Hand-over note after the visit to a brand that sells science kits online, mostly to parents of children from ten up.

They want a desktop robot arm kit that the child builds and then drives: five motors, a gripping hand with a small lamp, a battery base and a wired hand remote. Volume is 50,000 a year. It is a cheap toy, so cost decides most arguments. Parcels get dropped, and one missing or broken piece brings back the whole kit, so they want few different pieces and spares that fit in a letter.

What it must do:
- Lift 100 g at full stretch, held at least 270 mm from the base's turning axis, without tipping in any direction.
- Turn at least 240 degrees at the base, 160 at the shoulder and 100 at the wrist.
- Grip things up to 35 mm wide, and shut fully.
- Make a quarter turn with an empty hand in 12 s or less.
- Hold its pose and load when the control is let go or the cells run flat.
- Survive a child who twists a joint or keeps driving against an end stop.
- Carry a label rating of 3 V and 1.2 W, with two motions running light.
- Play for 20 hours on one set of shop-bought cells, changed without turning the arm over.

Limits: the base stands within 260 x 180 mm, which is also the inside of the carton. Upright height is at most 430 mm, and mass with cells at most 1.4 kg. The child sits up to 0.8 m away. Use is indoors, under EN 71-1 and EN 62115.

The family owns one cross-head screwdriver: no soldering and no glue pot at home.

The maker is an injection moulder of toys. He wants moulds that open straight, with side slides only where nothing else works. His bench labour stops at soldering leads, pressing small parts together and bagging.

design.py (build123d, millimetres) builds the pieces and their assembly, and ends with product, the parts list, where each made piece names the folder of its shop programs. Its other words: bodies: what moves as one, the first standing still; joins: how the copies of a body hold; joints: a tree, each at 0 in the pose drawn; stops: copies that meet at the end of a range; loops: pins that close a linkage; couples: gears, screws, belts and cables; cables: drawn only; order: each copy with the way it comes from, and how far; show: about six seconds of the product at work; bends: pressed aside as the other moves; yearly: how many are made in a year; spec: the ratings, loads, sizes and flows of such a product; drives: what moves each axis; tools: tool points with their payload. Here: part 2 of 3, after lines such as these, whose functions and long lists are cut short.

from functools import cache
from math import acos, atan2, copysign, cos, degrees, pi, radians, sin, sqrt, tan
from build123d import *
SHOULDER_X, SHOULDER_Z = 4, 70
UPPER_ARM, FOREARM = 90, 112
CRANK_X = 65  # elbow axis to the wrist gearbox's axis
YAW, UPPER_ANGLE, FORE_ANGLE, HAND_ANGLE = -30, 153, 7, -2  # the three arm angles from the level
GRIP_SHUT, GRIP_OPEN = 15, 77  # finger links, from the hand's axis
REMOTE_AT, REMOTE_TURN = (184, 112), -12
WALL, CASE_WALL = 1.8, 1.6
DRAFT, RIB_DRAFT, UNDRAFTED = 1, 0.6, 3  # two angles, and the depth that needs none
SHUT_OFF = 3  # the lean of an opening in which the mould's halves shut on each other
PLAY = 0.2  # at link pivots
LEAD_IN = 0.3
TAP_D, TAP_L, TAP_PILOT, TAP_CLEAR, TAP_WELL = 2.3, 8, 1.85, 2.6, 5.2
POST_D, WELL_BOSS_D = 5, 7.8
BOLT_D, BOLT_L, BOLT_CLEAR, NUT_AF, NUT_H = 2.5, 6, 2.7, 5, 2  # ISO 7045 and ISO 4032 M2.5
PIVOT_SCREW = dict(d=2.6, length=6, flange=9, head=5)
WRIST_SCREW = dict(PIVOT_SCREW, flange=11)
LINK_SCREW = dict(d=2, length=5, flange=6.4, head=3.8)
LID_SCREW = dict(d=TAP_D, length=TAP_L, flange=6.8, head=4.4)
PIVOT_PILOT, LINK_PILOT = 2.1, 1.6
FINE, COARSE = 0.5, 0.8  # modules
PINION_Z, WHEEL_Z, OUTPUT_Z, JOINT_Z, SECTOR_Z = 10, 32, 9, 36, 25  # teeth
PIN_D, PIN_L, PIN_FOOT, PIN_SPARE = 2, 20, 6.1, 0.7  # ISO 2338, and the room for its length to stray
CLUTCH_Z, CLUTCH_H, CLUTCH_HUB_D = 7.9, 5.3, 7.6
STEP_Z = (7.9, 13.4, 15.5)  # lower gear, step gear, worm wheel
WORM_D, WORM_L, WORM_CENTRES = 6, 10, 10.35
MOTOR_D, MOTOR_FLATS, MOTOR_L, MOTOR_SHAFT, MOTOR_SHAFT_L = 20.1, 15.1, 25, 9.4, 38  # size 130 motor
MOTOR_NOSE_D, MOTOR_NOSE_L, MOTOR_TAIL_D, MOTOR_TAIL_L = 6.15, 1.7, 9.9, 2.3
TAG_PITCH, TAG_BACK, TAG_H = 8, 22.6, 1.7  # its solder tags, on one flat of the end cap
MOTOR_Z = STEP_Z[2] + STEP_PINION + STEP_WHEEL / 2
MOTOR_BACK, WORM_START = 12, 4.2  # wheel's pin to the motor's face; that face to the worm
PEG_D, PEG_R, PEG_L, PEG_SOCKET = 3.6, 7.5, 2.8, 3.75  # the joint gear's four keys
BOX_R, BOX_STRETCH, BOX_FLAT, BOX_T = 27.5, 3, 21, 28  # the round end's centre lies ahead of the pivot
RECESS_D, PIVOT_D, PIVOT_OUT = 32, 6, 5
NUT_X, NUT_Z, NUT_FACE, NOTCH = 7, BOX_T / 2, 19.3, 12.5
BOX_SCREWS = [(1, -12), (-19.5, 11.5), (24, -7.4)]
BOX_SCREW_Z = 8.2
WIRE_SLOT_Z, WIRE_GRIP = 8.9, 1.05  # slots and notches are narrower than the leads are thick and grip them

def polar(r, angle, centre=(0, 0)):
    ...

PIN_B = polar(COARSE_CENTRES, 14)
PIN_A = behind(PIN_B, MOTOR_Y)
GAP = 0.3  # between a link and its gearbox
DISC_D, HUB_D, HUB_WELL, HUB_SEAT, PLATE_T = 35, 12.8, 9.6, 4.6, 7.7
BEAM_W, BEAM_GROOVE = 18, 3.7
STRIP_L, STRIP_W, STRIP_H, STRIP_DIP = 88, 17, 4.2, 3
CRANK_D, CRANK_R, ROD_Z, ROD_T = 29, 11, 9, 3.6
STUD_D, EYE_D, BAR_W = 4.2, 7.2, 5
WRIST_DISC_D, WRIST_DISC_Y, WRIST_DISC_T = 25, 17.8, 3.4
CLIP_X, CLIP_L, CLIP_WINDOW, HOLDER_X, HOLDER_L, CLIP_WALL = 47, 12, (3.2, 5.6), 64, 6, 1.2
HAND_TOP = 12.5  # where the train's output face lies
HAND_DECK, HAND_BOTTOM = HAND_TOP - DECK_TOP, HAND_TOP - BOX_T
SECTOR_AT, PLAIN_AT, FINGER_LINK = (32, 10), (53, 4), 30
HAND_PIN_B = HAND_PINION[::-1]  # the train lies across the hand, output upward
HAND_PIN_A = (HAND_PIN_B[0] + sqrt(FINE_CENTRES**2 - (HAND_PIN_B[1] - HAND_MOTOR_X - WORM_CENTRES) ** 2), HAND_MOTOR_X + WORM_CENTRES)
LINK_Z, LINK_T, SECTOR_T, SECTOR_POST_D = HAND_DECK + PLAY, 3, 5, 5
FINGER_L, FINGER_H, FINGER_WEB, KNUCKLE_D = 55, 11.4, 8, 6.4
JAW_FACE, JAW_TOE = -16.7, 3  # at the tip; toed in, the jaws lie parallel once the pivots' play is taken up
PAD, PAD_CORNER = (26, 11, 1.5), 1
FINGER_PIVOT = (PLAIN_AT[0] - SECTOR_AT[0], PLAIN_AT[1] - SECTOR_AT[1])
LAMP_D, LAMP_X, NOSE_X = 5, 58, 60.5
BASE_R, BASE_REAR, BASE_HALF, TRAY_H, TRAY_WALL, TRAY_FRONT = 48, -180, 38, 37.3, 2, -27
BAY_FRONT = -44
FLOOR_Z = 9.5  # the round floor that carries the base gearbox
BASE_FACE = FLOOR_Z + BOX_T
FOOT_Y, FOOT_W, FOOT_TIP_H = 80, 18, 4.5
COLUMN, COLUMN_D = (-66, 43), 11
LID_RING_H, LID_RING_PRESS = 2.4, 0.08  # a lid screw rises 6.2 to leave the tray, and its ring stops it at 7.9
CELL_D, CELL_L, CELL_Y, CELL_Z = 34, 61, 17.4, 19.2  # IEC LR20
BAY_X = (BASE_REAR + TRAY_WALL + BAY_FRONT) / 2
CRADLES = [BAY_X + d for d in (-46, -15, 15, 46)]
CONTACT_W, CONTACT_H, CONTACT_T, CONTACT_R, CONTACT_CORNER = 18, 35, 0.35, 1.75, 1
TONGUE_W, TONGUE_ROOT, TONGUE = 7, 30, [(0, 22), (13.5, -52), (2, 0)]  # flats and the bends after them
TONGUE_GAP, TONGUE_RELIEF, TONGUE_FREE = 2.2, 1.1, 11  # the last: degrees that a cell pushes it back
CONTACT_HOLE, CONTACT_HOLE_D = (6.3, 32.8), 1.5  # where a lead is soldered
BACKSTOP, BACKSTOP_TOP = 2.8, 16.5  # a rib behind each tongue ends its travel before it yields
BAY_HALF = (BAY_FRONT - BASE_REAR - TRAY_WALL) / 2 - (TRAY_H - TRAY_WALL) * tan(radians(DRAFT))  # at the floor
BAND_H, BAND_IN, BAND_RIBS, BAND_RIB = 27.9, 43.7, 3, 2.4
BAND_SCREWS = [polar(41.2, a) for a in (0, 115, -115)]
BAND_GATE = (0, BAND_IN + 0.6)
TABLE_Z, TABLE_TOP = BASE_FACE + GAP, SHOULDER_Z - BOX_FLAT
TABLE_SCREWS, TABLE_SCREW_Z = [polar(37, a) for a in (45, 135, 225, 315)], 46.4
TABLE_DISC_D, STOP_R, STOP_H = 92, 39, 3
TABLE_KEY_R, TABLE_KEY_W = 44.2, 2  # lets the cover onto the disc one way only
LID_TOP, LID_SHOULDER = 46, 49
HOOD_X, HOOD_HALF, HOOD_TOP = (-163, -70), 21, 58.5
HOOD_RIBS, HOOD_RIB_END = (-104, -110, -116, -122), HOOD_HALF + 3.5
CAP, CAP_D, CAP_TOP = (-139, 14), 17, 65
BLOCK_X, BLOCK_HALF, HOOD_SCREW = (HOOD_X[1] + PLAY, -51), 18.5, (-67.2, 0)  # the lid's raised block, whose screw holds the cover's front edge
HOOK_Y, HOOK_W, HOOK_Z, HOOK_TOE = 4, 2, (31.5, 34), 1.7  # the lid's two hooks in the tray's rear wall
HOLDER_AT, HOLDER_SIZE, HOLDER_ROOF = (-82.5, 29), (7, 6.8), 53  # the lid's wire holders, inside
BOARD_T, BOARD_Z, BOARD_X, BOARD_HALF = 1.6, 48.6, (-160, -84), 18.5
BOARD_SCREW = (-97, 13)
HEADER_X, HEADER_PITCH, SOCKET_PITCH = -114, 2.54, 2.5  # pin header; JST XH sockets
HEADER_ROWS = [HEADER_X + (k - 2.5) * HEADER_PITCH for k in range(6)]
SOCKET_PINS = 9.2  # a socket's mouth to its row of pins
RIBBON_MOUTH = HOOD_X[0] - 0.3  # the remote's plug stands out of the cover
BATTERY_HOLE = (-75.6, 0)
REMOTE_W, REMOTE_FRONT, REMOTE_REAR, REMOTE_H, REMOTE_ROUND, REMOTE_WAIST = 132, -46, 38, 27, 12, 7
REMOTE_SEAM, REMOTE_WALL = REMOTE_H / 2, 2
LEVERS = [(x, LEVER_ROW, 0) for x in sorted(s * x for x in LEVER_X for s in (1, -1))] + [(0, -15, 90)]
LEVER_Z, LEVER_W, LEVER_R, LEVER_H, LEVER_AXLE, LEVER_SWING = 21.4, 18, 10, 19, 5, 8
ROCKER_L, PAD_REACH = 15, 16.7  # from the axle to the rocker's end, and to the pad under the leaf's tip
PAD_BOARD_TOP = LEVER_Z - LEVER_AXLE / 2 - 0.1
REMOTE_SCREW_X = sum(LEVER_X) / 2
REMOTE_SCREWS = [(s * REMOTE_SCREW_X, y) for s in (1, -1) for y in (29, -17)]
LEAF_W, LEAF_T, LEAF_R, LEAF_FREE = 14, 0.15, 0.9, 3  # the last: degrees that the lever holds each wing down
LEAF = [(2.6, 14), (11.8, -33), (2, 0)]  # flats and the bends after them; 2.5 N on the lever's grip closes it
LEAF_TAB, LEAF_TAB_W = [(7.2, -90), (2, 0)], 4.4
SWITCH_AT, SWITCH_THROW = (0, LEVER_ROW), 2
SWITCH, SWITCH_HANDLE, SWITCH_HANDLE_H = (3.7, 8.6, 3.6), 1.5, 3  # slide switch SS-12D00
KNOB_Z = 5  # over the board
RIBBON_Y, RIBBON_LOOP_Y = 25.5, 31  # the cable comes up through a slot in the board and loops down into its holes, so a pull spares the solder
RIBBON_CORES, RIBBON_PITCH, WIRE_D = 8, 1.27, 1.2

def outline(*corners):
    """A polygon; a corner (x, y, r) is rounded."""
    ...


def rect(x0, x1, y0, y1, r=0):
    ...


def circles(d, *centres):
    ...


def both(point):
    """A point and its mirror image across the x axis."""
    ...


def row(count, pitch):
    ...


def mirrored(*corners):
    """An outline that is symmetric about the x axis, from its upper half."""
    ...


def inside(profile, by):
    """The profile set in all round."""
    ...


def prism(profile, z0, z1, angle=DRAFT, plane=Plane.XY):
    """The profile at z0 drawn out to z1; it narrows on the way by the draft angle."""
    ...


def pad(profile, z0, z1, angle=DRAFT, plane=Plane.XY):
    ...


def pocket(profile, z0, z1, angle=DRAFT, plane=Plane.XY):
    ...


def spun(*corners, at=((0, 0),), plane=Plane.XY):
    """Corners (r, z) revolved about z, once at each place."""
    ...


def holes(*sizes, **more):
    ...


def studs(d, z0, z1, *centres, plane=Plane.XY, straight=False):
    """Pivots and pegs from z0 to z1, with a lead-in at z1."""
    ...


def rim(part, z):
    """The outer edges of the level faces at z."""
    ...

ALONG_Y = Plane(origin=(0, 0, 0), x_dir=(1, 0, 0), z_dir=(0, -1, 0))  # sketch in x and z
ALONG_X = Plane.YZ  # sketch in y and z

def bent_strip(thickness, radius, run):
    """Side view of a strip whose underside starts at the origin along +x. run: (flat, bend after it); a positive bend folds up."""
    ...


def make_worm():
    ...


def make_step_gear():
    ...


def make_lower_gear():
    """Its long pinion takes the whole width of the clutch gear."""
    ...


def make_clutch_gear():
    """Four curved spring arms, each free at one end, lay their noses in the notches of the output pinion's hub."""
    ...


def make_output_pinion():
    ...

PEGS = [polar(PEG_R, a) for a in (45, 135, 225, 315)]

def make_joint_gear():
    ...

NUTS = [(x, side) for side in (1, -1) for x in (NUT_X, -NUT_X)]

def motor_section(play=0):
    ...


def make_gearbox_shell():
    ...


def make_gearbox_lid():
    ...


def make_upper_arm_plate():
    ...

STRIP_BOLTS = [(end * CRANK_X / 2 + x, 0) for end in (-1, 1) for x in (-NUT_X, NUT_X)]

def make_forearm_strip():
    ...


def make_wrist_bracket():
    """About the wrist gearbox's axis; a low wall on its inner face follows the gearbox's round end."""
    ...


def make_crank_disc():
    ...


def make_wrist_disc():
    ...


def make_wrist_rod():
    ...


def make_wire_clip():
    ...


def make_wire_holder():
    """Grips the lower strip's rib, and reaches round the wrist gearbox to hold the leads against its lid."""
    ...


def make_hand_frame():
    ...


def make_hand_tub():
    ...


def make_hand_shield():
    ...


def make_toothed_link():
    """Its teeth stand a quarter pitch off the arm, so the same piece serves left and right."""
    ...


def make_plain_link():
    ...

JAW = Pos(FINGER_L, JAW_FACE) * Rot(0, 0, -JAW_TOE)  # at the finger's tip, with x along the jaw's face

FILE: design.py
@cache
def make_finger():
    """The same above and below its middle plane: turned over, it is the other finger."""
    (px, py), top = FINGER_PIVOT, FINGER_H / 2
    stud_top, heel, reach = top + LINK_T + 2 * PLAY, px + 4.5 - FINGER_L, sqrt(px**2 + py**2)
    bar = Rot(0, 0, degrees(atan2(py, px)))
    with BuildPart() as finger:
        pad(bar * rect(0, reach, -2.9, 2.9), 0, FINGER_WEB / 2, RIB_DRAFT)
        pad(outline((px - 7, py), (px + 5, JAW_FACE + 2.5), (px + 6, JAW_FACE + 2.5), (px + 6, py - 0.5), (px + 1, py + 2.6)), 0, 2, 0)
        pad(circles(KNUCKLE_D, (0, 0), FINGER_PIVOT), 0, top)
        pocket(bar * rect(4.2, reach - 4.2, -1.1, 1.1, 1), top, 0.9)
        studs(STUD_D, top, stud_top, (0, 0), FINGER_PIVOT)
        pad(JAW * outline((heel, 0), (0, 0, 0.5), (0, 6.5, 1.5), (heel, 9, 1)), 0, top, RIB_DRAFT)
        for k in range(5):
            x = heel + 1.6 + 5.5 * k
            pocket(JAW * rect(x, x + 4.2, 1.7, 7.1 - 0.47 * k, 0.5), top, 0.9)
        holes(LINK_PILOT, stud_top, 0, (0, 0), FINGER_PIVOT, lead=LEAD_IN)
        mirror(about=Plane.XY)
    return finger.part


@cache
def make_finger_pad():
    with BuildPart() as foam:
        pad(rect(0, PAD[0], -PAD[1] / 2, PAD[1] / 2, PAD_CORNER), 0, PAD[2], 0)
    return foam.part


# ================================================================ base
CELL_AXES = [(CELL_Y, CELL_Z), (-CELL_Y, CELL_Z)]
FLOOR_UNDER = FLOOR_Z - TRAY_WALL
CONTACT_TAPER = CONTACT_H * tan(radians(RIB_DRAFT))


def tray_outline(inset, front, corner=0):
    return mirrored((BASE_REAR + inset, BASE_HALF - inset, 9 - inset), (front, BASE_HALF - inset, corner))


def tray_front():
    """Side view of what lies ahead of the battery box's two cheeks."""
    return outline((TRAY_FRONT - 0.3, -1), (TRAY_FRONT, FLOOR_UNDER), (TRAY_FRONT - 1.2, TRAY_H + 1), (90, TRAY_H + 1), (90, -1))


def foot_slope(below=0, reach=FOOT_Y + 1):
    """Seen from the front: what lies above the feet's sloping tops."""
    fall = (FLOOR_UNDER - FOOT_TIP_H) * (reach - BASE_R - 1) / (FOOT_Y - BASE_R - 1)
    one = outline((BASE_R + 1, FLOOR_UNDER - below), (reach, FLOOR_UNDER - fall - below), (reach, 12), (BASE_R + 0.8, 12))
    return one + one.mirror(Plane.YZ)


def foot_grooves(reach=FOOT_Y + 1):
    lanes = rect(2, 3.5, -reach - 1, reach + 1) + rect(-3.5, -2, -reach - 1, reach + 1)
    return prism(foot_slope(1.4, reach), -10, 10, 0, ALONG_X) & prism(lanes, 9, 0, 2)


def foot_notches():
    """The grooves run on over the feet's tips."""
    tips = [rect(x - 0.7, x + 0.7, side * (FOOT_Y - 0.8), side * (FOOT_Y + 1)) for x in (2.75, -2.75) for side in (1, -1)]
    return prism(Sketch() + tips, 0, FOOT_TIP_H + 1, RIB_DRAFT)


def hook_slots(reach=1):
    """Through the tray's rear wall, for the toes of the lid's hooks."""
    slots = [rect(y - HOOK_W / 2 - 0.3, y + HOOK_W / 2 + 0.3, HOOK_Z[0] - 0.4, HOOK_Z[1] + PLAY) for y in (HOOK_Y, -HOOK_Y)]
    return prism(Sketch() + slots, BASE_REAR + TRAY_WALL + 0.15, BASE_REAR - reach, 0, ALONG_X)


def cell_sign():
    """A cell's outline along x, with its two poles."""
    plus, minus = rect(4, 9, -0.6, 0.6) + rect(5.9, 7.1, -2.5, 2.5), rect(-9, -4, -0.6, 0.6)
    return mirrored((-12, 6), (11, 6), (11, 2), (13, 2)) - plus - minus


@cache
def make_base_tray():
    nut_z, lug = BASE_FACE - NUT_Z, BOX_FLAT - 0.05
    with BuildPart() as tray:
        pad(tray_outline(0, -20), TRAY_H, 0)
        fillet(rim(tray.part, 0), 1.5)
        pocket(tray_front(), -50, 50, 0, ALONG_Y)
        # the columns that take the lid's screws
        for x, y in both(COLUMN):
            column = lambda d, root: circles(d, (x, y)) + rect(x - d / 2, x + d / 2, y, copysign(root, y))
            pad(column(COLUMN_D, BASE_HALF - 1.5), TRAY_H, 0, RIB_DRAFT)
            pocket(column(COLUMN_D - 3.2, BASE_HALF - 0.4), 0, TRAY_H - 2, RIB_DRAFT)
        pad(circles(4.6, *both(COLUMN)), TRAY_H - 2, TRAY_H - 7)
        holes(TAP_PILOT, TRAY_H, TRAY_H - 7, *both(COLUMN), lead=LEAD_IN)
        # cell bay, with cradles and the contacts' guides
        pocket(tray_outline(TRAY_WALL, BAY_FRONT, 1), TRAY_H, TRAY_WALL)
        cells = prism(circles(CELL_D + 0.2, *CELL_AXES), BASE_REAR, 0, 0, ALONG_X)
        add(prism(Sketch() + [rect(x - 0.7, x + 0.7, -36, 36) for x in CRADLES], 1, 12, RIB_DRAFT) - cells)
        edge = CONTACT_W / 2
        guide = outline((-1, edge), (1.1, edge), (1.1, edge - 1.4), (2.9, edge - 1.4), (2.9, edge + 1.9), (-1, edge + 1.9))
        seats = [Pos(BAY_X, 0) * Rot(0, 0, a) * Pos(-BAY_HALF, y) for a in (0, 180) for y in (CELL_Y, -CELL_Y)]
        pad(Sketch() + [seat * g for seat in seats for g in (guide, guide.mirror(Plane.XZ))], TRAY_WALL, 24, RIB_DRAFT)
        pad(Sketch() + [seat * rect(-1, BACKSTOP, -0.7, 0.7) for seat in seats], TRAY_WALL, BACKSTOP_TOP, RIB_DRAFT)
        signs = [Pos(BAY_X, 0) * Rot(0, 0, a) * Pos(x, CELL_Y) * cell_sign() for a in (0, 180) for x in row(2, CELL_L)]
        pocket(Sketch() + signs, TRAY_WALL, TRAY_WALL - 0.3, 0)  # which way each cell lies
        add(hook_slots(), mode=Mode.SUBTRACT)
        # round floor, on a ring and two feet
        pocket(rect(BAY_FRONT + 1.7, 0, TRAY_WALL - BASE_HALF, BASE_HALF - TRAY_WALL), TRAY_H, FLOOR_Z)
        pocket(rect(BAY_FRONT + 1.4, 0, -35.2, 35.2), 0, FLOOR_UNDER)
        pad(circles(2 * BASE_R) & rect(TRAY_FRONT - 0.1, 60, -60, 60), FLOOR_UNDER, FLOOR_Z, 0)
        pad(circles(70) - circles(66.6), FLOOR_UNDER, 0)
        foot = outline((-FOOT_W / 2, 33), (FOOT_W / 2, 33), (FOOT_W / 2, BASE_R), (7.5, FOOT_Y, 1.5), (-7.5, FOOT_Y, 1.5), (-FOOT_W / 2, BASE_R))
        for side in (Rot(0, 0, 0), Rot(0, 0, 180)):
            hollow = prism(side * outline((-7.2, 35.2), (7.2, 35.2), (7.2, BASE_R), (5.8, FOOT_Y - 1.8), (-5.8, FOOT_Y - 1.8), (-7.2, BASE_R)), 0, FLOOR_UNDER - 2)
            add(prism(side * foot, FLOOR_UNDER, 0) - (hollow - prism(foot_slope(3), -10, 10, 0, ALONG_X)))
        pocket(foot_slope(), -10, 10, 0, ALONG_X)
        add(foot_grooves(), mode=Mode.SUBTRACT)
        add(foot_notches(), mode=Mode.SUBTRACT)
        for y in (-20, 20):
            pad(rect(BAY_FRONT + 1, 27.3, y - 0.75, y + 0.75), FLOOR_UNDER, 0, RIB_DRAFT)
        # seat of the base gearbox: a hub for its idle pivot, and two lugs for its screws
        pad(circles(9.6), FLOOR_UNDER, FLOOR_Z - PIVOT_OUT - 0.1)
        holes(PIVOT_D + 0.1, FLOOR_Z, FLOOR_Z - PIVOT_OUT - 0.1, lead=LEAD_IN)
        for side in (1, -1):
            pad(rect(-11.5, 11.5, side * lug, side * (lug + 2.2)), FLOOR_Z, nut_z + 3, RIB_DRAFT)
            add(prism(rect(-0.8, 0.8, side * (lug + 1), side * 32), FLOOR_Z, nut_z, RIB_DRAFT) & prism(outline((-32, FLOOR_Z), (32, FLOOR_Z), (23, nut_z), (-23, nut_z)), -2, 2, 0, ALONG_X))
            pad(rect(BAY_FRONT + 1.2, -29.8, side * 23.4, side * 25.4), FLOOR_Z, TRAY_H, RIB_DRAFT)  # stops the turntable
            pad((circles(2 * BAND_IN - 0.2) - circles(2 * BAND_IN - 2.8)) & rect(12, 34, 0, side * 50), FLOOR_Z, FLOOR_Z + 1.2, 0)
        for x in (NUT_X, -NUT_X):
            r = BOLT_CLEAR / 2 + 0.05
            pocket(Pos(x, nut_z) * (circles(2 * r) + outline((-r, 0), (r, 0), (r + 0.2, 4), (-r - 0.2, 4))), -24, 24, 0, ALONG_Y)
        holes(TAP_CLEAR, FLOOR_UNDER, FLOOR_Z, *BAND_SCREWS)
        pocket(circles(3.4, BAND_GATE), FLOOR_Z, FLOOR_Z - 0.6, 0)  # clears the band's gate
        pocket(outline((-3, 30), (3, 30), (3.5, TRAY_H + 1), (-3.5, TRAY_H + 1)), BAY_FRONT - 1, BAY_FRONT + 3, 0, ALONG_X)  # for the motor's lead
    return tray.part


def band_ends():
    """What lies behind the band's two ends."""
    return prism(mirrored((-60, 60), (TRAY_FRONT + 3.6, 60), (TRAY_FRONT - 1.6, 25)), 0, BAND_H, -RIB_DRAFT)


@cache
def make_base_band():
    pitch, root = BAND_H / BAND_RIBS, BASE_R - BAND_RIB
    ribs = [c for k in range(BAND_RIBS) for c in ((root, k * pitch + 1), (BASE_R, k * pitch + 2.3, 0.9), (BASE_R, (k + 1) * pitch - 2.3, 0.9), (root, (k + 1) * pitch - 1))]
    with BuildPart() as band:
        add(spun((BAND_IN, 0), (root, 0), *ribs, (root, BAND_H), (BAND_IN + 0.3, BAND_H), plane=Plane.XY.rotated((0, 0, 180))))
        add(band_ends(), mode=Mode.SUBTRACT)
        pad(circles(6, *BAND_SCREWS), 0, 7)
        holes(TAP_PILOT, 0, 7, *BAND_SCREWS, lead=LEAD_IN)
    return band.part


@cache
def make_turntable_disc():
    boss_top = TABLE_SCREW_Z - CASE_WALL - TABLE_Z
    with BuildPart() as disc:
        pad(circles(TABLE_DISC_D), 0, 2, 0)
        pad(circles(9.6), 2, HUB_SEAT, 0)
        pad(circles(PEG_D + 2.6, *PEGS), 2, PEG_L + 0.2, 0)
        pad(circles(5.4, *TABLE_SCREWS), 2, boss_top)
        pad(circles(2 * 32) - circles(2 * 30.7), 2, 4, 0)
        pad(rect(STOP_R - 1.5, STOP_R + 1.5, -2, 2), 0, -STOP_H, 0)
        pocket(rect(TABLE_KEY_R - PLAY, BASE_R, -TABLE_KEY_W / 2 - 0.1, TABLE_KEY_W / 2 + 0.1), 0, 2, 0)
        holes(PIVOT_D + PLAY, 0, HUB_SEAT, lead=LEAD_IN)
        holes(PEG_SOCKET, 0, PEG_L + 0.2, *PEGS, lead=LEAD_IN)
        holes(TAP_PILOT, boss_top, 0, *TABLE_SCREWS, lead=LEAD_IN)
    return disc.part


SHOULDER_BOLTS = [(SHOULDER_X + NUT_X, 0), (SHOULDER_X - NUT_X, 0)]


@cache
def make_turntable_cover():
    top, seat, r = TABLE_TOP - TABLE_Z, TABLE_SCREW_Z - TABLE_Z, BASE_R
    with BuildPart() as cover:
        add(spun((r - WALL, 0), (r, 0), (r - 0.2, top, 2.5), (0, top), (0, top - WALL), (r - WALL - 0.15, top - WALL, 0.8)))
        add(spun((43.4, top), (43.7, top - 0.5), (44.3, top - 0.5), (44.6, top)), mode=Mode.SUBTRACT)
        # the key inside the skirt, and the index rib outside it
        pad(rect(TABLE_KEY_R, r - 1, -TABLE_KEY_W / 2, TABLE_KEY_W / 2), top - WALL + 0.2, 0, RIB_DRAFT)
        pad(rect(r - 1, r + 0.6, -0.8, 0.8), 0, top - 3)
        pad(circles(11.4, *TABLE_SCREWS), top - WALL, seat - CASE_WALL, 0)
        pocket(circles(8.2, *TABLE_SCREWS), top, seat, 5)
        holes(TAP_CLEAR, seat, seat - CASE_WALL, *TABLE_SCREWS)
        for side in (1, -1):
            # the low ribs beside the shoulder gearbox, each with the lug that the upper arm stops on
            y = BOX_T / 2 + 0.05
            pad(rect(SHOULDER_X - 20, SHOULDER_X + 20, side * y, side * (y + WALL), 0.8), top, top + 0.5, 0)
            pad(rect(SHOULDER_X - 2, SHOULDER_X + 2, side * y, side * (y + 4)), top, top + 3, 0)
        for x in (SHOULDER_X + BOX_STRETCH + 20.4, SHOULDER_X - 20.4):
            pad(rect(x - 0.9, x + 0.9, -11, 11, 0.5), top, top + 1.4, 0)
        holes(BOLT_CLEAR + 0.2, top, top - WALL, *SHOULDER_BOLTS)
    return cover.part


def lid_shell(inset):
    """The lid's outside, or with an inset the room in it."""
    with BuildPart() as shell:
        pad(tray_outline(inset, -20), TRAY_H, LID_TOP - inset)
        chamfer(rim(shell.part, LID_TOP - inset), 2.5 - 0.58 * inset)
        for side in (1, -1):
            pad(rect(-73 + inset, -20, side * (25 + inset), side * (BASE_HALF - inset)), TRAY_H, LID_SHOULDER - inset)
        pocket(circles(2 * (BASE_R + 1.2 + inset)) + rect(-34.5 - inset, 0, -45, 45), TRAY_H, LID_SHOULDER, -DRAFT)
    return shell.part


def lid_block(inset=0):
    (x0, x1), half = BLOCK_X, BLOCK_HALF - inset
    return rect(x0 + inset, x1 - inset, -half, half)


def lead_gate(reach=4):
    """The base motor's lead leaves by a slot that is open below, so the lid lifts off it."""
    half, low = 1.5, TRAY_H - 1
    foot = half + (HOLDER_ROOF - low) * tan(radians(SHUT_OFF))
    slot = outline((-foot, low), (foot, low), (half, HOLDER_ROOF, 1), (-half, HOLDER_ROOF, 1))
    return prism(slot, BLOCK_X[1] - WALL - 0.5, BLOCK_X[1] + reach, 0, ALONG_X)


def holder_rooms():
    """Under the roofs of the two wire holders, cored through the lid."""
    length, width = HOLDER_SIZE
    rooms = [Pos(*at) * rect(-length / 2 - 0.6, length / 2 + 0.6, -width / 2, width / 2) for at in both(HOLDER_AT)]
    return prism(Sketch() + rooms, LID_TOP - WALL, HOLDER_ROOF, SHUT_OFF)


HOOK_X = BASE_REAR + TRAY_WALL + 0.3  # the face of a hook's leg


@cache
def make_battery_lid():
    ceiling = LID_TOP - WALL
    with BuildPart() as lid:
        add(lid_shell(0))
        pad(circles(COLUMN_D + 0.8, *both(COLUMN)), TRAY_H, LID_SHOULDER + 1)
        pad(lid_block(), LID_TOP, HOOD_TOP)
        chamfer([e for e in rim(lid.part, HOOD_TOP) if e.center().X > BLOCK_X[0] + 1], 1.2)
        add(lid_shell(WALL), mode=Mode.SUBTRACT)
        pocket(lid_block(WALL), ceiling, HOOD_TOP - WALL)
        for x in (-56.5, -61):
            for side in (1, -1):
                pocket(rect(x - 0.6, x + 0.6, side * 7, side * BLOCK_HALF), HOOD_TOP, HOOD_TOP - 0.6, 0)
        pocket(circles(COLUMN_D - 2.8, *both(COLUMN)), LID_SHOULDER + 1, TRAY_H + WALL)
        holes(TAP_CLEAR, TRAY_H + WALL, TRAY_H, *both(COLUMN))
        # ribs that hold the cells down and set the lid in the tray
        rib = outline((5, ceiling + 0.3), (5.5, 33), (35, 33), (35.85, 35), (35.9, TRAY_H), (36.6, TRAY_H), (36.6, 42.5), (34.5, ceiling + 0.3)) - circles(CELL_D + 0.4, CELL_AXES[0])
        for x in (CRADLES[0], CRADLES[2] + 6):
            add(prism(rib + rib.mirror(Plane.YZ), x - 1, x + 1, 0, ALONG_X) & prism(rect(x - 0.8, x + 0.8, -40, 40), LID_TOP, 30, RIB_DRAFT))
        for y in (CELL_Y, -CELL_Y):
            pad(rect(BASE_REAR + 1, BASE_REAR + 5, y - 0.7, y + 0.7), LID_TOP - 1.6, TRAY_H, RIB_DRAFT)  # keeps a contact down
        # two hooks hold its rear end down
        (low, high), toe = HOOK_Z, BASE_REAR + TRAY_WALL - HOOK_TOE
        hook = outline((BASE_REAR + 1, TRAY_H), (HOOK_X, TRAY_H), (HOOK_X, high), (toe, high), (toe, low + 0.6), (toe + 0.6, low),
                       (HOOK_X + 3.5, low), (HOOK_X + 5, ceiling + 0.3), (BASE_REAR + 3, ceiling + 0.3), (BASE_REAR + 1, ceiling - 2))
        for y in (HOOK_Y, -HOOK_Y):
            add(prism(hook, -10, 10, 0, ALONG_Y) & prism(rect(BASE_REAR, BASE_REAR + 10, y - HOOK_W / 2, y + HOOK_W / 2), LID_TOP, low, RIB_DRAFT))
        # posts of the board and its cover
        pad(circles(POST_D, *both(BOARD_SCREW)), LID_TOP, BOARD_Z, 0)
        pad(circles(POST_D, *both(BOARD_SCREW)), ceiling, BOARD_Z + BOARD_T - TAP_L, 0)
        holes(TAP_PILOT, BOARD_Z, BOARD_Z + BOARD_T - TAP_L, *both(BOARD_SCREW), lead=LEAD_IN)
        pad(circles(WELL_BOSS_D + 0.4, *both(CAP)), LID_TOP, BOARD_Z, 0)
        holes(TAP_WELL, ceiling, BOARD_Z - CASE_WALL, *both(CAP))
        holes(TAP_CLEAR, BOARD_Z - CASE_WALL, BOARD_Z, *both(CAP))
        screw_end = HOOD_TOP - PIVOT_SCREW["length"] - 0.5
        pad(Pos(*HOOD_SCREW) * outline((-1.5, -2.8), (2.8, -2.8, 2.7), (2.8, 2.8, 2.7), (-1.5, 2.8)), HOOD_TOP - WALL, screw_end - 1.2)
        holes(PIVOT_PILOT, HOOD_TOP, screw_end, HOOD_SCREW, lead=LEAD_IN)
        # ways for the battery lead and the base motor's
        pocket(Pos(*BATTERY_HOLE) * rect(-3.8, 3.8, -5.6, 5.6, 1), LID_TOP, ceiling, 0)
        add(lead_gate(), mode=Mode.SUBTRACT)
        # two wire holders: the leads are pressed in through a slit in the roof
        length, width = HOLDER_SIZE
        for at in both(HOLDER_AT):
            pad(Pos(*at) * rect(-length / 2, length / 2, -width / 2 - 1.4, width / 2 + 1.4, 0.6), LID_TOP, HOLDER_ROOF + 1.4)
            pocket(Pos(*at) * rect(-length, length, -WIRE_GRIP / 2, WIRE_GRIP / 2), HOLDER_ROOF, HOLDER_ROOF + 1.4, -10)
        add(holder_rooms(), mode=Mode.SUBTRACT)
    return lid.part


@cache
def make_lid_ring():
    """Pressed into the mouth of a lid screw's well, which tapers alike: the driver passes it, the screw's flange doesn't."""
    with BuildPart() as ring:
        pad(circles(COLUMN_D - 2.8 + LID_RING_PRESS), LID_RING_H, 0)
        holes(TAP_WELL, LID_RING_H, 0, lead=LEAD_IN)
    return ring.part


def hood_window():
    return rect(HEADER_X - 9.5, HEADER_X + 9.5, -5.5, 5.5, 1.5)


def hood_mouth():
    """The opening for the flat cable's plug, seen from behind."""
    return outline((-12.4, LID_TOP - 1), (12.4, LID_TOP - 1), (11.8, HOOD_TOP - WALL - 0.1), (-11.8, HOOD_TOP - WALL - 0.1))


@cache
def make_board_cover():
    plan = mirrored((HOOD_X[0], HOOD_HALF, 7), (HOOD_X[1], HOOD_HALF))
    with BuildPart() as hood:
        pad(plan, LID_TOP, HOOD_TOP)
        chamfer([e for e in rim(hood.part, HOOD_TOP) if e.center().X < HOOD_X[1] - 1], 1.2)
        pad(circles(CAP_D, *both(CAP)), LID_TOP, CAP_TOP)
        fillet(rim(hood.part, CAP_TOP), 1.2)
        for x, y in both(CAP):
            pocket(rect(x - 5.5, x + 5.5, y - 1, y + 1, 0.9), CAP_TOP, CAP_TOP - 0.6, 0)
        for side in (1, -1):
            pad(Sketch() + [rect(x - 1.3, x + 1.3, side * 13, side * HOOD_RIB_END, 1) for x in HOOD_RIBS], LID_TOP, HOOD_TOP + 2, RIB_DRAFT)
        for x in (-150, -153):
            pad(rect(x - 0.7, x + 0.7, -16, 16, 0.5), HOOD_TOP, HOOD_TOP + 0.8, 0)
        pocket(inside(plan, WALL), LID_TOP, HOOD_TOP - WALL)
        pocket(circles(CAP_D - 2 * WALL, *both(CAP)), LID_TOP, CAP_TOP - WALL)
        pad(circles(POST_D + 0.2, *both(CAP)), CAP_TOP - WALL, BOARD_Z + BOARD_T, RIB_DRAFT)
        holes(TAP_PILOT, BOARD_Z + BOARD_T, CAP_TOP - WALL, *both(CAP), lead=LEAD_IN)
        pocket(hood_window(), HOOD_TOP, HOOD_TOP - WALL, 0)
        pocket(hood_mouth(), HOOD_X[0] - 1, HOOD_X[0] + 2.5, 0, ALONG_X)
    return hood.part


def contact_corners():
    half = CONTACT_W / 2 - 0.05
    return [(x, y, CONTACT_CORNER) for x, y in ((-half, 0), (half, 0), (half + CONTACT_TAPER, CONTACT_H), (-half - CONTACT_TAPER, CONTACT_H))]


def contact_frame():
    """The cell contact's flat frame: a top bar with two solder holes, on two legs."""
    half, slot, top = TONGUE_W / 2, TONGUE_W / 2 + TONGUE_GAP, TONGUE_ROOT + TONGUE_RELIEF
    window = [(slot, -1), (slot, top, CONTACT_CORNER), (half, top, CONTACT_CORNER), (half, TONGUE_ROOT)]
    window += [(-x, *rest) for x, *rest in reversed(window)]
    return outline(*contact_corners()) - outline(*window) - circles(CONTACT_HOLE_D, CONTACT_HOLE, (-CONTACT_HOLE[0], CONTACT_HOLE[1]))


@cache
def make_cell_contact():
    with BuildPart() as contact:
        pad(contact_frame(), 0, CONTACT_T, 0)
        pad(bent_strip(CONTACT_T, CONTACT_R, TONGUE), -TONGUE_W / 2, TONGUE_W / 2, 0, Plane((0, TONGUE_ROOT, 0), (0, -1, 0), (-1, 0, 0)))
    return contact.part


HEADER_PINS = [(x, y) for x in HEADER_ROWS for y in row(2, HEADER_PITCH)]
BATTERY_PINS = [(BOARD_X[1] - SOCKET_PINS, y) for y in row(3, SOCKET_PITCH)]
RIBBON_PINS = [(RIBBON_MOUTH + SOCKET_PINS, y) for y in row(RIBBON_CORES, SOCKET_PITCH)]
BASE_BOARD = (*BOARD_X, -BOARD_HALF, BOARD_HALF, 3)
BOARD_HOLES, MOUNT_HOLE, LEAD_HOLE = both(BOARD_SCREW) + both(CAP), 2.7, 1


@cache
def make_base_board():
    with BuildPart() as board:
        pad(rect(*BASE_BOARD), 0, BOARD_T, 0)
        holes(MOUNT_HOLE, 0, BOARD_T, *BOARD_HOLES)
        holes(LEAD_HOLE, 0, BOARD_T, *HEADER_PINS, *BATTERY_PINS, *RIBBON_PINS)
    return board.part


# ================================================================ remote
LEVER_PLACES = [Pos(x, y) * Rot(0, 0, a) for x, y, a in LEVERS]
REMOTE_BOARD_Z = PAD_BOARD_TOP - BOARD_T
LEAF_TAB_X, LEAF_TAB_SLOT = LEAF_TAB[0][0] + LEAF_R + LEAF_T / 2, (1.5, 6)
LEAF_TABS = [tuple((place * Pos(x, 0)).position)[:2] for place in LEVER_PLACES for x in (LEAF_TAB_X, -LEAF_TAB_X)]
CORE_HOLES = [(x, RIBBON_Y) for x in row(RIBBON_CORES, 2)]
SWITCH_PINS = [(SWITCH_AT[0], SWITCH_AT[1] + y) for y in row(3, HEADER_PITCH)]
RIBBON_LOOP_SLOT = (12, 1.6)
REMOTE_BOARD = (-55.5, 55.5, -29.5, 35.5, 3)
KNOB, KNOB_FLANGE = (5, 6), (7.2, 12)


def remote_plan(inset=0, rear=REMOTE_REAR + 15):
    x, y = REMOTE_W / 2, REMOTE_FRONT
    half = [(x, rear), (x, y, 18), (35, y, 14), (23, y + REMOTE_WAIST, 14)]
    return inside(outline(*half, *[(-c[0], *c[1:]) for c in reversed(half)]), inset)


def remote_half(way, inset=0):
    """The outside of the upper (1) or lower (-1) half, or with an inset the room in it."""
    face, rear = REMOTE_SEAM + way * (REMOTE_H / 2 - inset), REMOTE_REAR - inset
    with BuildPart() as half:
        pad(remote_plan(inset), REMOTE_SEAM, face)
        fillet([e for e in rim(half.part, face) if e.center().Y < REMOTE_REAR], REMOTE_ROUND - inset)
        beyond = outline((rear, REMOTE_SEAM), (rear - 0.22, face - way * 1.5), (rear - 3, face + way * 1.3), (70, face + way * 1.3), (70, REMOTE_SEAM))
        pocket(beyond, -70, 70, 0, ALONG_X)
    return half.part


def remote_rim(inset):
    return remote_plan(inset, REMOTE_REAR)


def grip_grooves(way):
    """Four grooves round each end."""
    r, centre = REMOTE_ROUND, REMOTE_W / 2 - REMOTE_ROUND
    for y in (-18, -11, -4, 3):
        at = [(s * centre, REMOTE_SEAM + way * (REMOTE_H / 2 - r)) for s in (1, -1)]
        rings = spun((r + 1, -y - 1.9), (r - 0.8, -y - 0.7), (r - 0.8, -y + 0.7), (r + 1, -y + 1.9), at=at, plane=ALONG_Y)
        zone = rect(centre - 1, 70, -20, 20) + rect(-70, 1 - centre, -20, 20)
        add(rings & prism(zone, at[0][1], at[0][1] + way * 20, 0), mode=Mode.SUBTRACT)


def ribbon_slot():
    """The two halves grip the flat cable in it."""
    half = RIBBON_CORES * RIBBON_PITCH / 2 + 0.7
    return rect(-half, half, REMOTE_SEAM - WIRE_GRIP / 2, REMOTE_SEAM + WIRE_GRIP / 2)


def lever_window():
    return rect(-LEVER_W / 2 - PLAY, LEVER_W / 2 + PLAY, -9.7, 9.7)

@cache
def make_remote_top():
    ceiling, r, lug = REMOTE_H - REMOTE_WALL, LEVER_AXLE / 2 + 0.1, LEVER_W / 2 + PLAY
    rear = REMOTE_REAR
    with BuildPart() as top:
        add(remote_half(1))
        grip_grooves(1)
        crest = outline((26, REMOTE_H - 1), (27.5, REMOTE_H + 1.2), (rear + 1, REMOTE_H + 1.2, 3), (rear + 1.2, REMOTE_SEAM + 0.65), (rear - 1, REMOTE_SEAM + 0.65), (rear - 1, REMOTE_H - 3))
        add(prism(crest, -10, 10, 0, ALONG_X) & prism(Sketch() + [rect(x - 1.3, x + 1.3, 20, 45) for x in (-4.4, 0, 4.4)], REMOTE_SEAM, 30))
        # a seam along each end, and the humps over the levers' axles
        seams = prism(rect(59.5, 60.5, -26, rear - 2) + rect(-60.5, -59.5, -26, rear - 2), REMOTE_H, REMOTE_H - 4)
        add(seams - remote_half(1, 0.5), mode=Mode.SUBTRACT)
        hump = prism(circles(7, (0, REMOTE_H - 2.2)) & rect(-4, 4, REMOTE_H - 1.2, REMOTE_H + 2), -lug - 2.9, lug + 2.9, 0, ALONG_X)
        add([place * hump for place in LEVER_PLACES])
        add(remote_half(1, REMOTE_WALL), mode=Mode.SUBTRACT)
        pocket(remote_rim(0.95), REMOTE_SEAM, REMOTE_SEAM + 1.4, 0)
        within = remote_half(1, 1)
        for place in LEVER_PLACES:
            lugs = prism(rect(lug, lug + 2, -5, 5) + rect(-lug - 2, -lug, -5, 5), REMOTE_H - 1, PAD_BOARD_TOP, RIB_DRAFT)
            notch = Pos(0, LEVER_Z) * (circles(2 * r) + outline((-r, 0), (-r - 0.1, -3), (r + 0.1, -3), (r, 0)))
            add(place * (lugs - prism(notch, -15, 15, 0, ALONG_X)) & within)
            pocket(place * lever_window(), REMOTE_H + 2, ceiling - 1, 0)
        pad(circles(POST_D + 0.2, *REMOTE_SCREWS), ceiling, PAD_BOARD_TOP)
        holes(TAP_PILOT, PAD_BOARD_TOP, ceiling + 0.3, *REMOTE_SCREWS, lead=LEAD_IN)
        pocket(Pos(*SWITCH_AT) * rect(-KNOB[0] / 2 - PLAY, KNOB[0] / 2 + PLAY, -(KNOB[1] + SWITCH_THROW) / 2 - PLAY, (KNOB[1] + SWITCH_THROW) / 2 + PLAY), REMOTE_H, ceiling, 0)
        pocket(ribbon_slot(), -rear - 2, -rear + 3, 0, ALONG_Y)
    return top.part


@cache
def make_remote_bottom():
    rear = REMOTE_REAR
    with BuildPart() as bottom:
        add(remote_half(-1))
        grip_grooves(-1)
        add(remote_half(-1, REMOTE_WALL), mode=Mode.SUBTRACT)
        pad(remote_rim(1.05) - remote_rim(REMOTE_WALL) - rect(-6, 6, 30, 45), REMOTE_SEAM, REMOTE_SEAM + 1.2, 0)
        pad(circles(WELL_BOSS_D + 1.2, *REMOTE_SCREWS), 1, REMOTE_BOARD_Z)
        pocket(circles(TAP_WELL + 0.5, *REMOTE_SCREWS), 0, REMOTE_BOARD_Z - CASE_WALL)
        holes(TAP_CLEAR, REMOTE_BOARD_Z - CASE_WALL, REMOTE_BOARD_Z, *REMOTE_SCREWS)
        # ribs that bear the board under the levers
        for x, y in ((-REMOTE_SCREW_X, 8), (REMOTE_SCREW_X, 8), (0, 0)):
            pad(rect(x - 0.8, x + 0.8, y - 4, y + 4), REMOTE_WALL, REMOTE_BOARD_Z, RIB_DRAFT)
        pocket(ribbon_slot(), -rear - 2, -rear + 3, 0, ALONG_Y)
    return bottom.part


@cache
def make_lever():
    """About its axle. The rocker under the drum presses one wing of the contact leaf or the other."""
    half = LEVER_W / 2
    rocker = outline((0, -0.5), (ROCKER_L, 0.5), (ROCKER_L, 1.52), (0, 2.4))
    drum = (circles(2 * LEVER_R) & outline((0, -0.5), (ROCKER_L, 0.5), (ROCKER_L, 12), (0, 12)))
    with BuildPart() as lever:
        add(prism(drum, -half, half, 0, ALONG_X) & prism(rect(-half, half, -2, 12), 0, -11, RIB_DRAFT, ALONG_Y))
        for x in (-6.2, -3.1, 3.1, 6.2):
            pocket(rect(x - 0.7, x + 0.7, 2.2, 12), -11, -1.1, RIB_DRAFT, ALONG_Y)
        add(prism(rocker, -half, half, 0, ALONG_X) & prism(rect(1 - half, half - 1, -2, 4), 0, -ROCKER_L, DRAFT, ALONG_Y))
        pad(outline((-2.4, 8), (2.4, 8), (2.4, LEVER_H - 3.5), (-2.4, LEVER_H - 3.5)), 0, -1.9, 0, ALONG_Y)
        grip = prism(rect(-7.5, 7.5, LEVER_H - 5.6, LEVER_H, 2.4), 0, -2.2, 0, ALONG_Y)
        add(grip.fillet(1.6, grip.edges().group_by(Axis.Y)[-1]))
        mirror(about=Plane.XZ)
        for side in (1, -1):
            studs(LEVER_AXLE, side * (half - 0.4), side * (half + 2), plane=ALONG_X, straight=True)
    return lever.part


@cache
def make_contact_leaf():
    with BuildPart() as leaf:
        pad(bent_strip(LEAF_T, LEAF_R, LEAF), -LEAF_W / 2, LEAF_W / 2, 0, ALONG_X)
        pad(bent_strip(LEAF_T, LEAF_R, LEAF_TAB), 0, -LEAF_TAB_W / 2, 0, ALONG_Y)
        mirror(about=Plane.YZ)
        mirror(about=Plane.XZ)
    return leaf.part


def handle_section(play=0, travel=0):
    half = (SWITCH_HANDLE + play) / 2
    return rect(-half, half, -half - travel / 2, half + travel / 2)


@cache
def make_lamp_knob():
    """It sits on the handle of the lamp switch; a thumb's weight comes down on the switch's case."""
    (w, l), case_top = KNOB, SWITCH[2] - KNOB_Z
    with BuildPart() as knob:
        with BuildSketch():
            RectangleRounded(*KNOB_FLANGE, 1)
        extrude(amount=1.15)
        pad(rect(-w / 2, w / 2, -l / 2, l / 2, 0.6), 1.15, 3, 0)
        pad(Sketch() + [rect(-2, 2, y - 0.5, y + 0.5) for y in (-2, 0, 2)], 3, 4.4, 0)
        pad(handle_section(2.5), 0, case_top + 0.1, 0)
        pocket(handle_section(0.1), case_top + 0.1, case_top + SWITCH_HANDLE_H, 0)
    return knob.part


@cache
def make_remote_board():
    with BuildPart() as board:
        pad(rect(*REMOTE_BOARD), 0, BOARD_T, 0)
        holes(MOUNT_HOLE, 0, BOARD_T, *REMOTE_SCREWS)
        holes(LEAD_HOLE, 0, BOARD_T, *CORE_HOLES, *SWITCH_PINS)
        with BuildSketch():
            with Locations(*[place * Pos(x, 0) for place in LEVER_PLACES for x in (LEAF_TAB_X, -LEAF_TAB_X)]):
                SlotOverall(*LEAF_TAB_SLOT[::-1], rotation=90)
            with Locations((0, RIBBON_LOOP_Y)):
                SlotOverall(*RIBBON_LOOP_SLOT)
        extrude(amount=BOARD_T, mode=Mode.SUBTRACT)
    return board.part


# ================================================================ bought parts
def cross_recess(head, top):
    pocket(rect(-0.28 * head, 0.28 * head, -0.3, 0.3) + rect(-0.3, 0.3, -0.28 * head, 0.28 * head), top, top - 1, 0)


def pan_screw(d, length, head, height, point, flange=0):
    with BuildPart() as screw:
        brim = [(flange / 2, 0), (flange / 2, 0.6), (head / 2, 0.6)] if flange else [(head / 2, 0)]
        add(spun((0, -length), (point[0] / 2, -length), (d / 2, point[1] - length), (d / 2, 0), *brim, (head / 2, 0.58 * height), (0.33 * head, height), (0, height)))
        cross_recess(head, height)
    return screw.part


@cache
def make_tapping_screw():
    return pan_screw(TAP_D, TAP_L, 4.4, 1.9, (0.5, 1.84))


@cache
def make_machine_screw():
    return pan_screw(BOLT_D, BOLT_L, 5, 2.1, (1.9, 0.3))


@cache
def make_pivot_screw():
    return pan_screw(**PIVOT_SCREW, height=2, point=(1.6, 0.8))


@cache
def make_wrist_screw():
    return pan_screw(**WRIST_SCREW, height=2, point=(1.6, 0.8))


@cache
def make_lid_screw():
    return pan_screw(**LID_SCREW, height=1.9, point=(0.5, 1.84))


@cache
def make_link_screw():
    return pan_screw(**LINK_SCREW, height=1.8, point=(1.2, 0.7))


@cache
def make_nut():
    corner = NUT_AF / 2 / cos(radians(30))
    with BuildPart() as nut:
        pad(outline(*[polar(corner, 60 * k) for k in range(6)]), 0, NUT_H, 0)
        add(spun((BOLT_D / 2, 0), (NUT_AF / 2 - 0.01, 0), (3, 0.35), (3, NUT_H - 0.35), (NUT_AF / 2 - 0.01, NUT_H), (BOLT_D / 2, NUT_H)), mode=Mode.INTERSECT)
    return nut.part


@cache
def make_gear_pin():
    with BuildPart() as pin:
        Cylinder(PIN_D / 2, PIN_L, align=(Align.CENTER, Align.CENTER, Align.MIN))
        chamfer(pin.edges().filter_by(GeomType.CIRCLE), 0.2)
    return pin.part


@cache
def make_motor():
    with BuildPart() as motor:
        pad(motor_section(), 0, -MOTOR_L, 0)
        pad(circles(MOTOR_NOSE_D), 0, MOTOR_NOSE_L, 0)
        pad(circles(MOTOR_TAIL_D), -MOTOR_L, -MOTOR_L - MOTOR_TAIL_L, 0)
        for x in row(2, TAG_PITCH):
            pad(rect(x - 1, x + 1, -MOTOR_FLATS / 2 - TAG_H, -MOTOR_FLATS / 2), -TAG_BACK, 0.3 - TAG_BACK, 0)
        holes(PIN_D + 0.05, MOTOR_NOSE_L, -MOTOR_L - MOTOR_TAIL_L, straight=True)
    return motor.part


@cache
def make_motor_shaft():
    with BuildPart() as shaft:
        studs(PIN_D, MOTOR_SHAFT - MOTOR_SHAFT_L, MOTOR_SHAFT, straight=True)
    return shaft.part


@cache
def make_cell():
    with BuildPart() as cell:
        add(spun((0, 0), (CELL_D / 2, 0, 1), (CELL_D / 2, CELL_L - 1.5, 1), (4.5, CELL_L - 1.5), (4.5, CELL_L, 0.4), (0, CELL_L)))
    return cell.part


@cache
def make_lamp():
    with BuildPart() as lamp:
        add(spun((0, 0), (2.9, 0), (2.9, 1), (2.5, 1), (2.5, 8.6, 2.4), (0, 8.6)))
        pad(rect(1, 1.5, -0.25, 0.25) + rect(-1.5, -1, -0.25, 0.25), 0, -4, 0)
    return lamp.part


PIN_W, HEADER_H, PLUG_H = 0.64, 2.5, 14
SWITCH_SLOT = 2  # how deep the handle runs in the switch's case


@cache
def make_lamp_switch():
    w, l, h = SWITCH
    with BuildPart() as switch:
        pad(rect(-w / 2, w / 2, -l / 2, l / 2), 0, h, 0)
        pocket(handle_section(0.06, SWITCH_THROW - 0.06), h, h - SWITCH_SLOT, 0)
        pad(circles(PIN_W, *[(0, y) for y in row(3, HEADER_PITCH)]), 0, -3.5, 0)
    return switch.part


@cache
def make_switch_handle():
    with BuildPart() as handle:
        pad(handle_section(), SWITCH[2] - SWITCH_SLOT, SWITCH[2] + SWITCH_HANDLE_H, 0)
    return handle.part


@cache
def make_motor_header():
    pins = [(x - HEADER_X, y) for x, y in HEADER_PINS]
    with BuildPart() as header:
        pad(rect(-3 * HEADER_PITCH, 3 * HEADER_PITCH, -HEADER_PITCH, HEADER_PITCH), 0, HEADER_H, 0)
        pad(circles(PIN_W, *pins), -3, HEADER_H + 6, 0)
    return header.part


@cache
def make_lead_plug():
    with BuildPart() as plug:
        pad(rect(-1.22, 1.22, -2.5, 2.5), 0, PLUG_H, 0)
        holes(PIN_W - 0.02, 0, 7, *[(0, y) for y in row(2, HEADER_PITCH)], lead=LEAD_IN, straight=True)
    return plug.part


def plug_section(ways, play=0):
    """JST XH plug, seen from its mouth; the ridge on top keys it."""
    half = (ways - 1) * SOCKET_PITCH / 2 + 1.6 + play
    return rect(-half, half, 0.9 - play, 4.7 + play) + rect(-1 - play, 1 + play, 4, 5.3 + play)


def side_socket(ways):
    """JST XH side-entry socket: its mouth at x = 0 faces +x."""
    half = (ways - 1) * SOCKET_PITCH / 2 + 2.45
    with BuildPart() as socket:
        pad(rect(-SOCKET_PINS - 1, 0, -half, half), 0, 6.1, 0)
        pocket(plug_section(ways, -0.01), 0, -5, 0, ALONG_X)
        pad(circles(PIN_W, *[(-SOCKET_PINS, y) for y in row(ways, SOCKET_PITCH)]), 0, -3.2, 0)
    return socket.part


def side_plug(ways):
    with BuildPart() as plug:
        pad(plug_section(ways), -5, 2.7, 0, ALONG_X)
    return plug.part


# ================================================================ where everything lies
FLIP = Rot(180, 0, 0)
WORLD = Location()
TABLE = Rot(0, 0, YAW)
SHOULDER = TABLE * Pos(SHOULDER_X, 0, SHOULDER_Z)
UPPER = SHOULDER * Rot(0, -UPPER_ANGLE, 0)
FORE = UPPER * Pos(UPPER_ARM, 0, 0) * Rot(0, UPPER_ANGLE - FORE_ANGLE, 0)
CRANK = FORE * Pos(CRANK_X, 0, 0) * Rot(0, FORE_ANGLE - HAND_ANGLE, 0)
HAND = FORE * Pos(FOREARM, 0, 0) * Rot(0, FORE_ANGLE - HAND_ANGLE, 0)
REMOTE = Pos(*REMOTE_AT) * Rot(0, 0, REMOTE_TURN)


def left(y):
    """A frame on the arm's left side whose z points outward."""
    return Pos(0, y, 0) * Rot(-90, 0, 0)


def right(y):
    return Pos(0, -y, 0) * Rot(90, 0, 0)


def spot(frame, *point):
    return [round(v, 4) for v in (frame * Pos(*point)).position]


def way(frame, *direction):
    return [round(v, 6) for v in ((frame * Pos(*direction)).position - frame.position).normalized()]


def meshed(centre, teeth, angle, other, other_teeth):
    """The angle at which a gear on the other centre stands in mesh with this one."""
    line = degrees(atan2(other[1] - centre[1], other[0] - centre[0]))
    return line + 180 + 180 / other_teeth - (angle - line) * teeth / other_teeth


def gear_train(frame, pin_a, pin_b, driven_at, driven_teeth, driven_angle):
    """Places of one motor and its gears, worked back from the gear that they drive."""
    output = meshed(driven_at, driven_teeth, driven_angle, pin_b, OUTPUT_Z)
    lower = meshed(pin_b, WHEEL_Z, output, pin_a, PINION_Z)
    upper = meshed(pin_a, WHEEL_Z, lower, pin_b, PINION_Z)
    wheel = meshed(pin_b, WHEEL_Z, upper, pin_a, PINION_Z)
    tooth = MOTOR_BACK - WORM_START + radians(wheel + 90) * FINE * WHEEL_Z / 2  # along the worm
    motor = frame * Pos(pin_a[0] - MOTOR_BACK, pin_a[1] - WORM_CENTRES, MOTOR_Z) * ALONG_X.location
    on = lambda pin, z, angle: frame * Pos(*pin, z) * Rot(0, 0, angle)
    return dict(
        frame=frame, motor=motor, worm=motor * Pos(0, 0, WORM_START) * Rot(0, 0, -360 * tooth / (pi * FINE)),
        pinion=on(pin_b, 0, output), clutch=on(pin_b, CLUTCH_Z, output), pins=[on(pin_a, PIN_FOOT, 0), on(pin_b, PIN_FOOT, 0)],
        lower=on(pin_a, STEP_Z[0], lower), step=on(pin_b, STEP_Z[1], upper), wheel=on(pin_a, STEP_Z[2], wheel))


UPRIGHT = right(-BOX_T / 2)  # a gearbox in the arm: output on the left, lid on the right
GEARBOXES = [Pos(0, 0, BASE_FACE) * FLIP, SHOULDER * UPRIGHT, FORE * UPRIGHT * Rot(0, 0, 180), FORE * Pos(CRANK_X, 0, 0) * UPRIGHT]
JOINT_ANGLES = [-YAW, UPPER_ANGLE, UPPER_ANGLE - FORE_ANGLE - 180, HAND_ANGLE - FORE_ANGLE]
HAND_TRAIN = HAND * Plane((0, 0, HAND_TOP), (0, 1, 0), (0, 0, -1)).location
TRAINS = [gear_train(box, PIN_A, PIN_B, (0, 0), JOINT_Z, angle) for box, angle in zip(GEARBOXES, JOINT_ANGLES)]
TRAINS.append(gear_train(HAND_TRAIN, HAND_PIN_A, HAND_PIN_B, SECTOR_AT[::-1], SECTOR_Z, 90 - GRIP_OPEN - 90 / SECTOR_Z))

SIDE = BOX_T / 2
PLATES = [UPPER * left(SIDE + GAP), UPPER * right(SIDE + GAP)]
STRIPS = [FORE * Pos(CRANK_X / 2, 0, 0) * turn * Pos(0, 0, BOX_FLAT) for turn in (WORLD, FLIP)]
BRACKETS = [FORE * Pos(CRANK_X, 0, 0) * side(SIDE) for side in (left, right)]
ROD_Y = SIDE + GAP + ROD_Z
ROD_PINS = [(CRANK * Pos(0, 0, z), HAND * Pos(0, 0, z)) for z in (CRANK_R, -CRANK_R)]
RODS = [start * Rot(0, HAND_ANGLE - FORE_ANGLE, 0) * left(ROD_Y) for start, _ in ROD_PINS]
TOOTHED_LINKS = [HAND * Pos(SECTOR_AT[0], s * SECTOR_AT[1], LINK_Z) * Rot(0, 0, s * GRIP_OPEN) for s in (1, -1)]
PLAIN_LINKS = [HAND * Pos(PLAIN_AT[0], s * PLAIN_AT[1], LINK_Z) * Rot(0, 0, s * GRIP_OPEN) for s in (1, -1)]
KNUCKLE = polar(FINGER_LINK, GRIP_OPEN, SECTOR_AT)
FINGERS = [HAND * Pos(KNUCKLE[0], s * KNUCKLE[1], HAND_DECK - FINGER_H / 2) * turn for s, turn in ((1, WORLD), (-1, FLIP))]
LINK_SCREW_Z = LINK_T + PLAY
CONTACTS = [Pos(BAY_X, y, TRAY_WALL) * Rot(0, 0, a) * Pos(-BAY_HALF, 0, 0) * Rot(0, -DRAFT, 0) * ALONG_X.location for a in (180, 0) for y in (CELL_Y, -CELL_Y)]
CELLS = [Pos(BAY_X, s * CELL_Y, CELL_Z) * Rot(0, s * 90, 0) * Pos(0, 0, z) for s in (1, -1) for z in (-CELL_L, 0)]
BOARD_TOP = BOARD_Z + BOARD_T
BATTERY_SOCKET = Pos(BOARD_X[1], 0, BOARD_TOP)
RIBBON_SOCKET = Pos(RIBBON_MOUTH, 0, BOARD_TOP) * Rot(0, 0, 180)
SLIDER = REMOTE * Pos(*SWITCH_AT, PAD_BOARD_TOP) * Pos(0, -SWITCH_THROW / 2, 0)
CLIPS = [UPPER * Plane((CLIP_X, s * (SIDE + GAP + PLATE_T), BEAM_W / 2), (0, 0, 1), (-s, 0, 0)).location for s in (1, -1)]
HOLDER = FORE * Plane((HOLDER_X, 0.03 - STRIP_W / 2, -BOX_FLAT - STRIP_H), (0, -1, 0), (1, 0, 0)).location

if __name__ == "__main__":
    assembly = Compound(children=[
        WORLD * make_base_tray(),  # Base tray-1
        Pos(0, 0, FLOOR_Z) * make_base_band(),  # Base band-1
        WORLD * make_battery_lid(),  # Battery lid-1
        WORLD * make_board_cover(),  # Board cover-1
        Pos(0, 0, BOARD_Z) * make_base_board(),  # Base board-1
        *[place * make_cell_contact() for place in CONTACTS],  # Cell contact
        *[place * make_cell() for place in CELLS],  # D cell
        Pos(HEADER_X, 0, BOARD_TOP) * make_motor_header(),  # Motor header-1
        *[Pos(x, 0, BOARD_TOP + HEADER_H) * make_lead_plug() for x in HEADER_ROWS],  # Lead plug
        BATTERY_SOCKET * side_socket(3),  # Battery socket-1
        BATTERY_SOCKET * side_plug(3),  # Battery plug-1
        RIBBON_SOCKET * side_socket(RIBBON_CORES),  # Remote socket-1
        RIBBON_SOCKET * side_plug(RIBBON_CORES),  # Remote plug-1
        *[box * make_gearbox_shell() for box in GEARBOXES],  # Gearbox shell
        *[box * make_gearbox_lid() for box in GEARBOXES],  # Gearbox lid
        *[box * Pos(x, s * NUT_FACE, NUT_Z) * Rot(s * 90, 0, 0) * Rot(0, 0, 30) * make_nut() for box in GEARBOXES for x, s in NUTS],  # Nut
        *[box * Pos(*p, BOX_SCREW_Z) * FLIP * make_tapping_screw() for box in GEARBOXES for p in BOX_SCREWS],  # Gearbox screw
        *[train["motor"] * make_motor() for train in TRAINS],  # Motor
        *[train["motor"] * make_motor_shaft() for train in TRAINS],  # Motor shaft
        *[train["worm"] * make_worm() for train in TRAINS],  # Worm
        *[train["wheel"] * make_step_gear() for train in TRAINS],  # Worm wheel
        *[train["step"] * make_step_gear() for train in TRAINS],  # Step gear
        *[train["lower"] * make_lower_gear() for train in TRAINS],  # Lower gear
        *[train["clutch"] * make_clutch_gear() for train in TRAINS],  # Clutch gear
        *[train["pinion"] * make_output_pinion() for train in TRAINS],  # Output pinion
        *[place * make_gear_pin() for train in TRAINS for place in train["pins"]],  # Gear pin
        *[box * Rot(0, 0, angle) * make_joint_gear() for box, angle in zip(GEARBOXES, JOINT_ANGLES)],  # Joint gear
        TABLE * Pos(0, 0, TABLE_Z) * make_turntable_disc(),  # Turntable disc-1
        TABLE * Pos(0, 0, TABLE_Z) * make_turntable_cover(),  # Turntable cover-1
        *[place * make_upper_arm_plate() for place in PLATES],  # Upper arm plate
        *[place * make_forearm_strip() for place in STRIPS],  # Forearm strip
        *[place * make_wrist_bracket() for place in BRACKETS],  # Wrist bracket
        CRANK * left(SIDE + GAP) * make_crank_disc(),  # Crank disc-1
        HAND * left(WRIST_DISC_Y) * make_wrist_disc(),  # Wrist disc-1
        *[place * make_wrist_rod() for place in RODS],  # Wrist rod
        *[place * make_wire_clip() for place in CLIPS],  # Wire clip
        HOLDER * make_wire_holder(),  # Wire holder-1
        HAND * make_hand_frame(),  # Hand frame-1
        HAND * make_hand_tub(),  # Hand tub-1
        HAND * make_hand_shield(),  # Hand shield-1
        HAND * Pos(LAMP_X, 0, 0) * ALONG_X.location * make_lamp(),  # Lamp-1
        *[place * make_toothed_link() for place in TOOTHED_LINKS],  # Toothed link
        *[place * make_plain_link() for place in PLAIN_LINKS],  # Plain link
        *[place * make_finger() for place in FINGERS],  # Finger
        *[place * JAW * Pos(-PAD[0] - 0.5, 0, 0) * right(-0.03) * make_finger_pad() for place in FINGERS],  # Finger pad
        REMOTE * make_remote_top(),  # Remote top-1
        REMOTE * make_remote_bottom(),  # Remote bottom-1
        REMOTE * Pos(0, 0, REMOTE_BOARD_Z) * make_remote_board(),  # Remote board-1
        *[REMOTE * place * Pos(0, 0, LEVER_Z) * make_lever() for place in LEVER_PLACES],  # Lever
        *[REMOTE * place * Pos(0, 0, PAD_BOARD_TOP) * make_contact_leaf() for place in LEVER_PLACES],  # Contact leaf
        SLIDER * Pos(0, 0, KNOB_Z) * make_lamp_knob(),  # Lamp knob-1
        REMOTE * Pos(*SWITCH_AT, PAD_BOARD_TOP) * make_lamp_switch(),  # Lamp switch-1
        SLIDER * make_switch_handle(),  # Switch handle-1
        *[Pos(x, 0, BASE_FACE - NUT_Z) * side(BOX_FLAT + 2) * make_machine_screw() for side in (left, right) for x in (NUT_X, -NUT_X)],  # Base bolt
        *[TABLE * Pos(*p, TABLE_TOP - WALL) * FLIP * make_machine_screw() for p in SHOULDER_BOLTS],  # Shoulder bolt
        *[strip * Pos(*p, WALL) * make_machine_screw() for strip in STRIPS for p in STRIP_BOLTS],  # Strip bolt
        *[Pos(*p, FLOOR_UNDER) * FLIP * make_tapping_screw() for p in BAND_SCREWS],  # Band screw
